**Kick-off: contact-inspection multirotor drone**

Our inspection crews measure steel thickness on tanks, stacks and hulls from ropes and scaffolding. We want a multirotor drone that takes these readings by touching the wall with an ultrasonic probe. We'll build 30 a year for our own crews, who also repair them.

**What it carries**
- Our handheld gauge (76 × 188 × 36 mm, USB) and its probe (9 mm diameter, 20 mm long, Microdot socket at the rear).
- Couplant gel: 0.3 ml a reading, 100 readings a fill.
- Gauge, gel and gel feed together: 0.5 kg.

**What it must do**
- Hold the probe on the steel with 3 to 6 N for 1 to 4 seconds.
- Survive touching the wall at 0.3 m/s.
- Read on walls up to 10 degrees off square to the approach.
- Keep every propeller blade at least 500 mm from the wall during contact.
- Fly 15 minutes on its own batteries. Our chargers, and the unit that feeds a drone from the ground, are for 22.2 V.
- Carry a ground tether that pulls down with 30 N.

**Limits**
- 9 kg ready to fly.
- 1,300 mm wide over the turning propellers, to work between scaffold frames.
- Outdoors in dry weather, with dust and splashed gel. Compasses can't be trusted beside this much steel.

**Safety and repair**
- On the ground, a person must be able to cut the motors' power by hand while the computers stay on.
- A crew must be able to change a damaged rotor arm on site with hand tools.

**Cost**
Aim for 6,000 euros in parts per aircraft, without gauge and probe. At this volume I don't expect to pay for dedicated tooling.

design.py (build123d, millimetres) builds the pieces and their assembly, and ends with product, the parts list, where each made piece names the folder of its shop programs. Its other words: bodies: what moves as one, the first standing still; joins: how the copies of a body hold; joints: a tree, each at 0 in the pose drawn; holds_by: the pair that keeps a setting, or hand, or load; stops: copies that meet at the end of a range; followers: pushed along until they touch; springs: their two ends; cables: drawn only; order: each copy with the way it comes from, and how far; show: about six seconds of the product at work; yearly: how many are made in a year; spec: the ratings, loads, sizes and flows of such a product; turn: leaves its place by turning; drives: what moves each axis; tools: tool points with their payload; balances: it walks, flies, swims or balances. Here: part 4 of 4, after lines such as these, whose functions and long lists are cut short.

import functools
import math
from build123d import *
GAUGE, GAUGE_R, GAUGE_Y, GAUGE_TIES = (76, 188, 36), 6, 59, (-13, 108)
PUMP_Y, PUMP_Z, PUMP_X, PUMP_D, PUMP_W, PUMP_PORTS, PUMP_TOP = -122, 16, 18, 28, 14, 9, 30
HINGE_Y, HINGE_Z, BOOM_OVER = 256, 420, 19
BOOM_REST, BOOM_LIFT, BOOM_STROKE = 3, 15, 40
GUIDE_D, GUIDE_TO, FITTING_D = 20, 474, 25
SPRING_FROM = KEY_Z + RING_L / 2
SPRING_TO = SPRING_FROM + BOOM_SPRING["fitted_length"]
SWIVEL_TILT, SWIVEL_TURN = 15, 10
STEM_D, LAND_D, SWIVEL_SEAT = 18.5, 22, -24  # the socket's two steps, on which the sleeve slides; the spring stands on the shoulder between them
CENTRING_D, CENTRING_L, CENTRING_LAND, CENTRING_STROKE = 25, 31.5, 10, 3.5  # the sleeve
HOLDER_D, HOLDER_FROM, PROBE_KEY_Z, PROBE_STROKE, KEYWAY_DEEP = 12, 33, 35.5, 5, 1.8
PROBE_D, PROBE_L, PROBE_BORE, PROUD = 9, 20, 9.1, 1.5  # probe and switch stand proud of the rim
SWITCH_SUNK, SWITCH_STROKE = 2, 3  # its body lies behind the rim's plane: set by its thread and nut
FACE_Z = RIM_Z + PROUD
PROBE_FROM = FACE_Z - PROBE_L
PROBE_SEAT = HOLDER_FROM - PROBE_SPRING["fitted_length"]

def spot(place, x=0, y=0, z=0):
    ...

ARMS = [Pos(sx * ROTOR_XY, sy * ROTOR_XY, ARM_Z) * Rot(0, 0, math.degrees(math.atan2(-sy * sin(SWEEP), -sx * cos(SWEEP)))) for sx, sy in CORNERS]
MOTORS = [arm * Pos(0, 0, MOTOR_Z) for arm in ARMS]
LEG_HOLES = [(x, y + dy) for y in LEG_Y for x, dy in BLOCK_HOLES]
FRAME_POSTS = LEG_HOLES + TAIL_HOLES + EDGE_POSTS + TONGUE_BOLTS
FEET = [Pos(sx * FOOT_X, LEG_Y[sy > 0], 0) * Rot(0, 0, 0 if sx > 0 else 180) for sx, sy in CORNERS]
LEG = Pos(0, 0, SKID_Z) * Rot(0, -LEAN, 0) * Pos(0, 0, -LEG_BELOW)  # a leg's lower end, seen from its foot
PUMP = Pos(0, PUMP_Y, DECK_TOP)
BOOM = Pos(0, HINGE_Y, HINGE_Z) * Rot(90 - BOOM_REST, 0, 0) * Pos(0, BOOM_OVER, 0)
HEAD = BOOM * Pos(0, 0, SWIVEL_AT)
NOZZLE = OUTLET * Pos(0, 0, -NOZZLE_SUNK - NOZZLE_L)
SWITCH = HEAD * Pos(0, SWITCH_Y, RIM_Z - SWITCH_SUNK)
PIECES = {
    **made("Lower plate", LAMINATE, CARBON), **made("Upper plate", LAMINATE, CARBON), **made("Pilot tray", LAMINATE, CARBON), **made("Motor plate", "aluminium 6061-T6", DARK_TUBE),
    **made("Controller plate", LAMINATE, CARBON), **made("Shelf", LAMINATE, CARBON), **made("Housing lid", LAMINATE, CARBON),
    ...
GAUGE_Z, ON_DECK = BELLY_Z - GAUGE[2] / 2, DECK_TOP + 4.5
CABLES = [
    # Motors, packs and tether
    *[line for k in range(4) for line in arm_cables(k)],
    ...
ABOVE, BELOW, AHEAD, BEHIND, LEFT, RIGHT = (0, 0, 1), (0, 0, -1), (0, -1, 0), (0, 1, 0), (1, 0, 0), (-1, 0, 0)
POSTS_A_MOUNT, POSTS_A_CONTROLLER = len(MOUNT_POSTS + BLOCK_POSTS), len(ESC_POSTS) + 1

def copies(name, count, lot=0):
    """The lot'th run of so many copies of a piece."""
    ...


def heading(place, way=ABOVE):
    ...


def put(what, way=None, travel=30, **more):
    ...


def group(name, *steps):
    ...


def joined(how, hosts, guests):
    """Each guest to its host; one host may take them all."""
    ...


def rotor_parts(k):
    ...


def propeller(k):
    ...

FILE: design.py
def arm_steps(k):
    n, motor = k + 1, [f"Motor {part}-{k + 1}" for part in ("base", "stator", "windings")] + copies("Motor bearing", 2, k) + rotor_parts(k)
    return [
        group(f"motor mount {n}", put(f"Motor plate-{2 * k + 1}"), put(copies("Mount post", POSTS_A_MOUNT, k), BELOW), put(copies("Mount screw", POSTS_A_MOUNT, 2 * k), ABOVE),
              put(copies("Motor spacer", 4, k), ABOVE), put(motor, ABOVE), put(copies("Motor screw", 4, k), BELOW, 40)),
        group(f"controller mount {n}", put(f"Controller plate-{2 * k + 1}"), put(copies("Controller post", POSTS_A_CONTROLLER, k), BELOW),
              put(copies("Controller screw", POSTS_A_CONTROLLER, 2 * k), ABOVE)),
        group(f"arm {n}", put(f"Arm-{n}"), put(f"Arm plug-{n}", heading(ARMS[k], LEFT), 110), put(f"Arm grommet-{n}", ABOVE, 10), put(f"Motor block-{n}", heading(ARMS[k], RIGHT), 70),
              put(f"@motor mount {n}", ABOVE), put(f"Motor plate-{2 * n}", BELOW), put(copies("Mount screw", POSTS_A_MOUNT, 2 * k + 1), BELOW),
              put(f"@controller mount {n}", ABOVE), put(f"Controller plate-{2 * n}", BELOW), put(copies("Controller screw", POSTS_A_CONTROLLER, 2 * k + 1), BELOW),
              put(f"Controller pad-{n}", ABOVE), put(f"Speed controller-{n}", ABOVE), put(f"Controller tie-{n}", in_place="tied")),
    ]


def strip_steps(name, strip, k):
    return group(name, put(f"Cross block-{k + 1}"), *[step for n, way in enumerate((LEFT, RIGHT)) for step in (
        put(copies("Block insert", 2, 2 * k + n), way), put(copies("Strip dowel", 2, 2 * k + n), way), put(f"{strip}-{n + 1}", way),
        put(copies("Strip screw", 2, 2 * k + n), way))])


DOWN_LEG = [heading(foot * LEG, BELOW) for foot in FEET[:2]]  # right, left
FORWARD, BACKWARD, OVER = heading(BOOM), heading(BOOM, BELOW), heading(BOOM, BEHIND)
FOOT_NAMES, TEE_NAMES = ([f"{name} {'BA'[k % 2]}-{k // 2 + 1}" for k in range(4)] for name in ("Foot", "Rail tee"))
POSTS, FRAME_SCREWS = copies("Frame spacer", len(FRAME_POSTS)), copies("Frame screw", 2 * len(FRAME_POSTS) - len(LEG_HOLES))
PLUGS = [*copies("USB plug", 4), "Network plug-1"]
UNDER = heading(BOOM, AHEAD)
ORDER = [
    *[step for k in range(4) for step in arm_steps(k)],
    strip_steps("slats", "Slat", 0), strip_steps("rear brackets", "Rear bracket", 1),
    group("lid", put("Housing lid-1"), put(["Camera-1", "Modem-1"], ABOVE), put(copies("Lid screw", 2, 3), BELOW)),
    group("nose", put("Front housing-1"), put(copies("Housing insert", 6), BELOW), put("@lid", BELOW, 50), put(copies("Lid screw", 6), BELOW),
          *[step for k, way in enumerate((LEFT, RIGHT)) for step in (put(copies("Housing insert", 2, 3 + k), way), put(f"Range pod-{k + 1}", way),
              put(copies("Pod screw", 2, k), way, 60),
                                                                     put(f"Rangefinder-{k + 1}", AHEAD, 40), put(f"Pod screw-{5 + k}", way))]),
    group("pilot", put("Pilot tray-1"), put("Flight controller-1", ABOVE), put(copies("Pilot screw", 4), BELOW), put(copies("Damper", 4), BELOW, 10)),
    group("cup", put("Tank cup-1"), put(copies("Cup insert", 2), BELOW), put("Gel tank-1", ABOVE), put("Tank lid-1", ABOVE), put("Clamp screw-1", LEFT), put("Clamp nut-1", RIGHT)),
    group("deck", put("Upper plate-1"), put(["Large grommet-1", "Small grommet-2"], ABOVE, 10), put(copies("Deck nut", 8), BELOW, 10),
          put(copies("Mast base", 3), ABOVE), put(copies("Deck screw", 6), ABOVE), put("@cup", ABOVE), put(copies("Deck screw", 2, 3), BELOW),
          put(["Pump case-1", "Pump rotor-1", "Pump hose-1"], ABOVE), put(copies("Pump screw", 2), ABOVE, 40), put("@pilot", ABOVE),
          put(copies("Computer spacer", 4), ABOVE), put(copies("Computer screw", 4), BELOW), put("Computer-1", ABOVE),
          put(copies("Card post", 4), ABOVE), put("Payload card-1", ABOVE), put(copies("Card screw", 4), ABOVE), put("Receiver-1", ABOVE)),
    group("power board", put("Power board-1"), put([*copies("Power socket", 2), "Arming socket-1", *copies("Motor socket", 4)], BELOW)),
    *[group(f"leg {k + 1}", put(f"Leg-{k + 1}"), put(f"Leg plug-{2 * k + 1}", heading(foot * LEG, BELOW), 110), put(f"Leg plug-{2 * k + 2}", heading(foot * LEG)))
      for k, foot in enumerate(FEET)],
    *[group(f"tee {k + 1}", put(name), put(f"Tee insert-{k + 1}", BELOW)) for k, name in enumerate(TEE_NAMES)],
    *[group(f"rail {k + 1}", put(f"Cross rail-{k + 1}"), put(f"@tee {right}", RIGHT, 40), put(f"@tee {left}", LEFT, 40), put(copies("Tee screw", 2, k), BELOW))
      for k, (right, left) in enumerate(((1, 2), (4, 3)))],
    group("eye", put("Tether eye-1"), put(copies("Eye insert", 2), ABOVE)),
    group("line guide", put("Line guide-1"), put("Line insert-1", RIGHT)),
    group("stop", put("Arming plug-1"), put("Pull loop-1", in_place="tied")),
    *[group(f"saddle {k + 1}", put(f"Saddle-{k + 1}"), put(copies("Saddle insert", 2, k), ABOVE), put(f"Clamp screw-{2 + k}", (LEFT, RIGHT)[k // 2]),
            put(f"Clamp nut-{2 + k}", (RIGHT, LEFT)[k // 2])) for k in range(4)],
    group("shelf", put("@rail 1"), put(copies("Side rail", 2), BEHIND), *[put(f"@saddle {k + 1}", BEHIND, 170) for k in range(4)], put("@rail 2", BEHIND), put("Shelf-1", ABOVE),
          put(copies("Saddle screw", 8), ABOVE),
          put("Battery tray-1", ABOVE), put(copies("Tray screw", 4), ABOVE), put(copies("Tray nut", 4), BELOW), put("@eye", BELOW),
          put(copies("Eye screw", 2), ABOVE), put("Battery mat-1", ABOVE, 70)),
    *[group(f"skid {k + 1}", put(f"Skid-{k + 1}"), put(FOOT_NAMES[front], AHEAD), put(FOOT_NAMES[rear], BEHIND)) for k, (front, rear) in enumerate(((0, 3), (1, 2)))],
    *[group(name.lower(), put(f"{name}-1"), put(f"Pin insert-{2 * k + 1}", LEFT), put(f"Pin insert-{2 * k + 2}", RIGHT)) for k, name in enumerate(("Rocker", "Crosspiece"))],
    group("guide", put("Guide tube-1"), put("@rocker", BACKWARD, 170), put("Collar-1", BACKWARD, 130), put("Key insert-1", LEFT), put("@crosspiece", FORWARD, 60),
          put(copies("Guide dowel", 2), UNDER), put("Boom bush-1", BACKWARD), put("Boom bush-2", FORWARD)),
    group("tail", put("Tail cap-1"), put("End insert-1", OVER)),
    group("boom", put("Boom-1"), put("Spring ring-2", BACKWARD, 270), put("Boom spring-1", BACKWARD, 250), put("Spring ring-1", BACKWARD, 150)),
    group("plugged probe", put("Probe-1"), put("Probe plug-1", BACKWARD)),
    group("probe", put("Probe holder-1"), put("Gel nozzle-1", heading(HEAD * NOZZLE, BELOW)), put("@plugged probe", FORWARD, 40), put("Probe screw-1", RIGHT)),
    group("guard", put("Guard-1"), put(["Key insert-2", "Key insert-3"], OVER, 50), put(["Switch insert-1", *copies("Guard pad", 4)], FORWARD, 15), put("Wiper ring-1", FORWARD, 25),
          put("Probe spring-1", FORWARD, 55), put("@probe", FORWARD, 40), put("Key screw-2", OVER, 50), put(["Contact switch-1", "Switch plunger-1"], FORWARD),
          put("Switch nut-1", path=[[15 * v for v in BACKWARD], [45 * v for v in UNDER]])),
    group("seat", put("Swivel seat-1"), put("Seat insert-1", UNDER)),
    group("head", put("Head socket-1"), put("End insert-2", OVER), put("Swivel ball-1", BACKWARD, 120), put("Stop pin-1", LEFT, 15), put("Stop pin-2", RIGHT, 15),
          put("@seat", BACKWARD, 95), put("Seat screw-1", UNDER), put("Swivel spring-1", FORWARD, 50), put("Swivel sleeve-1", FORWARD, 55), put("@guard", FORWARD),
          put("Key screw-3", OVER, 50)),

    # Every post is screwed to the lower plate as it is set; blocks and nose drop over their posts
    put("Lower plate-1"), put(copies("Frame nut", 8), BELOW, 10), put(copies("Frame nut", 4, 2), ABOVE, 10), put("Small grommet-1", ABOVE, 10),
    put("Altimeter-1", BELOW), put(copies("Altimeter screw", 2), ABOVE), put(copies("Board post", 6), BELOW), put(copies("Board screw", 6), ABOVE),
    put(POSTS[len(LEG_HOLES):], ABOVE), put(FRAME_SCREWS[len(POSTS):], BELOW),
    *[step for k in range(2) for step in (put(f"Leg bracket-{k + 1}", BELOW), put(copies("Frame spacer", 4, k), ABOVE), put(copies("Bracket screw", 4, k), BELOW))],
    put("@slats", ABOVE), put("@rear brackets", ABOVE), put("@nose", ABOVE, 60), put("@deck", ABOVE, 300),
    put(FRAME_SCREWS[:len(POSTS)], ABOVE), put("@line guide", LEFT, 10), put("Line screw-1", RIGHT),
    # Each arm slides in between the plates, its plug ahead of it, and is bolted before the next
    *[step for k in range(4) for step in (put(f"@arm {k + 1}", heading(ARMS[k], RIGHT), 120), put(copies("Frame bolt", 2, k), ABOVE, 40))],
    put("@power board", BELOW), put(copies("Board screw", 6, 1), BELOW), put(copies("Motor plug", 4), BEHIND, 15),
    put([*copies("Flight converter", 2), "Converter 12 V-1", "Converter 5 V-1", "Router-1"], BELOW), put("Belly box-1", BELOW, 50), put(copies("Belly screw", 4), BELOW, 45),
    put(["Gauge-1", *copies("Gauge grip", 2)], BELOW), put(copies("Gauge tie", 2), in_place="tied"), put(PLUGS, LEFT),
    *[put(f"@leg {n}", DOWN_LEG[0], 40) for n in (1, 4)], put("@shelf", DOWN_LEG[0], 120), *[put(f"@leg {n}", DOWN_LEG[1], 220) for n in (2, 3)],
    put(copies("Leg bolt", 4), AHEAD), put(copies("Leg nut", 4), BEHIND, 6), put(copies("Leg bolt", 4, 1), BEHIND), put(copies("Leg nut", 4, 1), AHEAD, 6),
    put("@skid 1", DOWN_LEG[0]), put("@skid 2", DOWN_LEG[1]),
    put(["Pin bush-1", "Pin bush-3"], RIGHT, 10), put(["Pin bush-2", "Pin bush-4"], LEFT, 10), put("@guide", ABOVE, 160),
    put(["Shoulder screw-1", "Shoulder screw-3"], LEFT), put(["Shoulder screw-2", "Shoulder screw-4"], RIGHT),
    put("@boom", BACKWARD, 1620), put("Key screw-1", LEFT), put("Boom buffer-1", BACKWARD), put("@tail", BACKWARD), put("@head", FORWARD, 40), put(copies("End screw", 2), OVER),
    put(["Line tie-1", *copies("Loop tie", 2), *copies("Rail tie", 3), "Tether tie-1"], in_place="tied"),
    put(copies("Mast", 3), ABOVE), put(copies("Lead wrap", 3), ABOVE, 110), *[put([f"Antenna-{n}", f"Antenna boot-{n}"], ABOVE) for n in (1, 2, 3)],
    put(["Right battery-1", "Left battery-1"], BEHIND, 200), put(copies("Battery strap", 2), in_place="threaded"), put(copies("Battery plug", 2), BELOW, 15),
    put("Tether plug-1", AHEAD),
    put([propeller(k) for k in range(4)], ABOVE), put(copies("Propeller washer", 4), ABOVE), put(copies("Propeller screw", 8), ABOVE), put("@stop", BELOW, 15),
]
JOINS = [
    # Grommets and dampers snap over the edges of their holes
    *joined("snap", ["Upper plate-1", "Lower plate-1", "Upper plate-1", *copies("Arm", 4)], ["Large grommet-1", *copies("Small grommet", 2), *copies("Arm grommet", 4)]),
    *joined("snap", "Upper plate-1", copies("Damper", 4)), *joined("snap", "Pilot tray-1", copies("Damper", 4)),
    # Epoxy
    *joined("glue", copies("Arm", 4), copies("Motor block", 4)), *joined("glue", copies("Arm", 4), copies("Arm plug", 4)),
    *joined("glue", copies("Leg", 4), FOOT_NAMES), *joined("glue", ["Skid-1", "Skid-2", "Skid-2", "Skid-1"], FOOT_NAMES),
    *[join for k in range(4) for join in joined("glue", f"Leg-{k + 1}", copies("Leg plug", 2, k))],
    *joined("glue", ["Cross rail-1", "Cross rail-1", "Cross rail-2", "Cross rail-2"], TEE_NAMES),
    *joined("glue", ["Side rail-1", "Side rail-2", "Side rail-2", "Side rail-1"], TEE_NAMES),
    *joined("glue", copies("Mast base", 3), copies("Mast", 3)), *joined("glue", copies("Mast", 3), copies("Antenna", 3)),
    *joined("glue", "Guide tube-1", ["Rocker-1", "Crosspiece-1", "Collar-1", *copies("Boom bush", 2)]),
    *joined("glue", ["Rocker-1", "Crosspiece-1"], copies("Guide dowel", 2)),
    ["Spring ring-2", "Boom-1", "glue"], ["Gel nozzle-1", "Probe holder-1", "glue"],
    *joined("glue", copies("Controller plate", 8)[::2], copies("Controller pad", 4)), *joined("glue", copies("Controller pad", 4), copies("Speed controller", 4)),
    ["Battery mat-1", "Battery tray-1", "glue"], *joined("glue", "Guard-1", copies("Guard pad", 4)),
    *joined("glue", "Lower plate-1", [*copies("Flight converter", 2), "Converter 12 V-1", "Converter 5 V-1", "Router-1"]),
    ["Modem-1", "Housing lid-1", "glue"], ["Receiver-1", "Upper plate-1", "glue"],
    *joined("press", TEE_NAMES, copies("Tee insert", 4)), *joined("press", "Tether eye-1", copies("Eye insert", 2)), ["Line insert-1", "Line guide-1", "press"],
    *[join for k in range(2) for join in joined("press", f"Cross block-{k + 1}", copies("Block insert", 4, k))],
    *[join for k in range(4) for join in joined("press", f"Saddle-{k + 1}", copies("Saddle insert", 2, k))],
    *joined("press", "Front housing-1", copies("Housing insert", 10)),
    *joined("press", "Tank cup-1", copies("Cup insert", 2)), *joined("press", ["Rocker-1", "Rocker-1", "Crosspiece-1", "Crosspiece-1"], copies("Pin insert", 4)),
    *joined("press", ["Collar-1", "Guard-1", "Guard-1"], copies("Key insert", 3)), *joined("press", ["Tail cap-1", "Head socket-1"], copies("End insert", 2)),
    ["Switch insert-1", "Guard-1", "press"], ["Seat insert-1", "Swivel seat-1", "press"],
    # Pressed into reamed holes, and shut in by their neighbours
    *joined("press", copies("Rear bracket", 2), copies("Pin bush", 2)), *joined("press", "Swivel ball-1", copies("Stop pin", 2)),
    *[join for k in range(2) for join in joined("press", f"Cross block-{k + 1}", copies("Strip dowel", 4, k))],
    # The buffer grips the boom by its own stretch, and the tail cap backs it
    ["Boom buffer-1", "Boom-1", "press"],
    # Press nuts, which their screws draw tighter
    *joined("press", "Lower plate-1", copies("Frame nut", 12)), *joined("press", "Upper plate-1", copies("Deck nut", 8)),
    *joined("solder", "Power board-1", [*copies("Power socket", 2), "Arming socket-1", *copies("Motor socket", 4)]),
    *joined("press", [*copies("Power socket", 2), "Arming socket-1", *copies("Motor socket", 4)], [*copies("Battery plug", 2), "Arming plug-1", *copies("Motor plug", 4)]),
    *joined("press", "Computer-1", PLUGS),
    ["Tank lid-1", "Gel tank-1", "press"],
    *joined("tie", copies("Speed controller", 4), copies("Controller tie", 4)), *joined("tie", copies("Controller plate", 8)[1::2], copies("Controller tie", 4)),
    *joined("tie", "Gauge-1", copies("Gauge tie", 2)), *joined("tie", "Belly box-1", copies("Gauge tie", 2)), ["Line tie-1", "Line guide-1", "tie"],
    ["Pull loop-1", "Arming plug-1", "tie"],
    *joined("tie", ["Cross rail-2", "Cross rail-2", "Cross rail-1", "Battery tray-1"], [*copies("Rail tie", 3), "Tether tie-1"]),
    *[join for host in ("Right battery-1", "Left battery-1", "Shelf-1") for join in joined("tie", host, copies("Battery strap", 2))],
    # Slit clamps; and the rubber sleeves, stretched over their masts and drawn as fitted
    *joined("clamp", ["Side rail-2", "Side rail-2", "Side rail-1", "Side rail-1"], copies("Saddle", 4)), ["Tank cup-1", "Gel tank-1", "clamp"],
    *joined("clamp", copies("Mast", 3), copies("Lead wrap", 3)),
]
ROTORS = [f"rotor {k + 1}" for k in range(4)]


def spinning(turns, **more):
    return {**{rotor: 360 * turns for rotor in ROTORS}, **more}


product = {
    "name": "Contact-inspection quadcopter",
    "yearly": 30,
    "pieces": PIECES,
    "bodies": {
        "frame": ["Lower plate-1"],
        **{rotor: [*rotor_parts(k), propeller(k), f"Propeller washer-{k + 1}", *copies("Propeller screw", 2, k)] for k, rotor in enumerate(ROTORS)},
        "guide": ["Guide tube-1", "Rocker-1", "Crosspiece-1", "Collar-1", "Key screw-1", "Spring ring-1", "Pin bush-3", "Pin bush-4", *copies("Boom bush", 2),
                  *copies("Shoulder screw", 4), *copies("Pin insert", 4), "Key insert-1", *copies("Guide dowel", 2)],
        "boom": ["Boom-1", "Tail cap-1", "Boom buffer-1", "Spring ring-2", "Boom spring-1", "Head socket-1", *copies("End insert", 2), *copies("End screw", 2),
                 "Swivel seat-1", "Seat insert-1", "Seat screw-1", "Swivel spring-1"],
        "sleeve": ["Swivel sleeve-1"],
        "head": ["Guard-1", *copies("Guard pad", 4), "Swivel ball-1", *copies("Stop pin", 2), "Key insert-2", "Key insert-3", "Key screw-2", "Key screw-3", "Wiper ring-1",
                 "Probe spring-1", "Switch insert-1", "Contact switch-1", "Switch nut-1"],
        "probe": ["Probe holder-1", "Probe-1", "Probe plug-1", "Probe screw-1", "Gel nozzle-1"],
        "plunger": ["Switch plunger-1"],
        "pump rotor": ["Pump rotor-1"],
    },
    "joins": JOINS,
    "joints": [
        *[{"name": rotor, "type": "hinge", "on": "frame", "moves": rotor, "at": spot(MOTORS[k]), "axis": (ABOVE, BELOW)[k % 2]} for k, rotor in enumerate(ROTORS)],
        {"name": "boom pitch", "type": "hinge", "on": "frame", "moves": "guide", "at": [0, HINGE_Y, HINGE_Z], "axis": RIGHT, "range": [0, BOOM_LIFT], "holds_by": "load"},
        # 8 to 47 N, 1.1 J: the 14 N push uses 6 of the 40, and with it the stroke takes up an approach at 0.3 m/s
        {"name": "boom slide", "type": "slide", "on": "guide", "moves": "boom", "at": spot(BOOM, z=GUIDE_TO / 2), "axis": BACKWARD, "range": [0, BOOM_STROKE]},
        # The socket's mouth ends tilt and lean, and the stop pins end the turn
        {"name": "swivel", "type": "ball", "on": "boom", "moves": "head", "at": spot(HEAD), "axis": FORWARD,
         "range": {"tilt": [-SWIVEL_TILT, SWIVEL_TILT], "lean": [-SWIVEL_TILT, SWIVEL_TILT], "turn": [-SWIVEL_TURN, SWIVEL_TURN]}, "holds_by": ["Swivel sleeve-1", "Guard-1"]},
        # 11 N on a rim of radius 12: 130 N mm from the first degree, against the head's own 30 and 50 of friction
        {"name": "centring", "type": "slide", "on": "boom", "moves": "sleeve", "at": spot(HEAD, z=-CENTRING_LAND), "axis": BACKWARD, "range": [0, CENTRING_STROKE]},
        # 4.2 N at rest, and 5 N when the rim touches the wall, all of it on the probe's face
        {"name": "probe slide", "type": "slide", "on": "head", "moves": "probe", "at": spot(HEAD, z=PROBE_FROM), "axis": BACKWARD, "range": [0, PROBE_STROKE]},
        {"name": "contact", "type": "slide", "on": "head", "moves": "plunger", "at": spot(SWITCH), "axis": BACKWARD, "range": [0, SWITCH_STROKE]},
        {"name": "gel pump", "type": "hinge", "on": "frame", "moves": "pump rotor", "at": spot(PUMP, PUMP_X, 0, PUMP_Z), "axis": LEFT},
    ],
    "stops": [
        {"joint": "boom pitch", "at": 0, "between": ["Pin bush-3", "Slat-1"]}, {"joint": "boom pitch", "at": BOOM_LIFT, "between": ["Pin bush-3", "Slat-1"]},
        {"joint": "boom slide", "at": 0, "between": ["Boom buffer-1", "Boom bush-1"]}, {"joint": "boom slide", "at": BOOM_STROKE, "between": ["Key screw-1", "Boom-1"]},
        {"joint": "probe slide", "at": 0, "between": ["Key screw-2", "Probe holder-1"]}, {"joint": "probe slide", "at": PROBE_STROKE, "between": ["Key screw-2", "Probe holder-1"]},
    ],
    "followers": [{"joint": "centring", "between": ["Swivel sleeve-1", "Guard-1"], "toward": -1}],
    "springs": [
        {"copy": "Boom spring-1", "from": ["guide", spot(BOOM, z=SPRING_FROM)], "to": ["boom", spot(BOOM, z=SPRING_TO)]},
        {"copy": "Swivel spring-1", "from": ["boom", spot(HEAD, z=SWIVEL_SEAT)], "to": ["sleeve", spot(HEAD, z=-CENTRING_LAND)]},
        {"copy": "Probe spring-1", "from": ["head", spot(HEAD, z=PROBE_SEAT)], "to": ["probe", spot(HEAD, z=HOLDER_FROM)]},
    ],
    # 330 KV is 0.029 N m an ampere: 30 A steady, 38 A peak, 6,000 rpm under the propeller's load
    "drives": [*[{"joint": rotor, "by": [f"Motor stator-{k + 1}", f"Motor magnets-{k + 1}"], "rated": 0.86, "peak": 1.1, "speed": 36000} for k, rotor in enumerate(ROTORS)],
               {"joint": "gel pump", "by": ["Pump case-1", "Pump rotor-1"], "rated": 0.08, "peak": 0.2, "speed": 600}],
    "tools": [{"on": "Probe-1", "at": spot(HEAD, z=FACE_Z), "payload_kg": 0}, {"on": "Belly box-1", "at": [0, GAUGE_Y, GAUGE_Z], "payload_kg": 0.5}],
    "balances": True,  # it flies
    "cables": CABLES,
    "order": ORDER,
    "show": [
        {"move": spinning(3, **{"gel pump": 720}), "seconds": 1.2, "steady": True},
        {"move": spinning(6, **{"boom pitch": 12, "swivel.tilt": 9}), "seconds": 1.2, "steady": True},
        {"move": spinning(9, **{"boom slide": 35, "probe slide": PROUD, "contact": PROUD, "swivel.lean": 6}), "seconds": 1.2, "steady": True},
        {"move": spinning(12), "seconds": 1.2, "steady": True},
        {"move": spinning(15, **{"boom pitch": 0, "boom slide": 0, "probe slide": 0, "contact": 0, "swivel.tilt": 0, "swivel.lean": 0}), "seconds": 1.2, "steady": True},
    ],
    "spec": {
        "grams": 8900,
        "volts": 22.2, "watts": 1300, "run_hours": 0.25,
        "loads": [{"on": "Guard-1", "newtons": 47, "way": BACKWARD},  # the wall's push at full stroke
                  {"on": "Tether eye-1", "newtons": 30, "way": BELOW},  # 30 m of tether
                  {"on": "Motor base-1", "newtons": 45, "way": ABOVE}],
    },
}
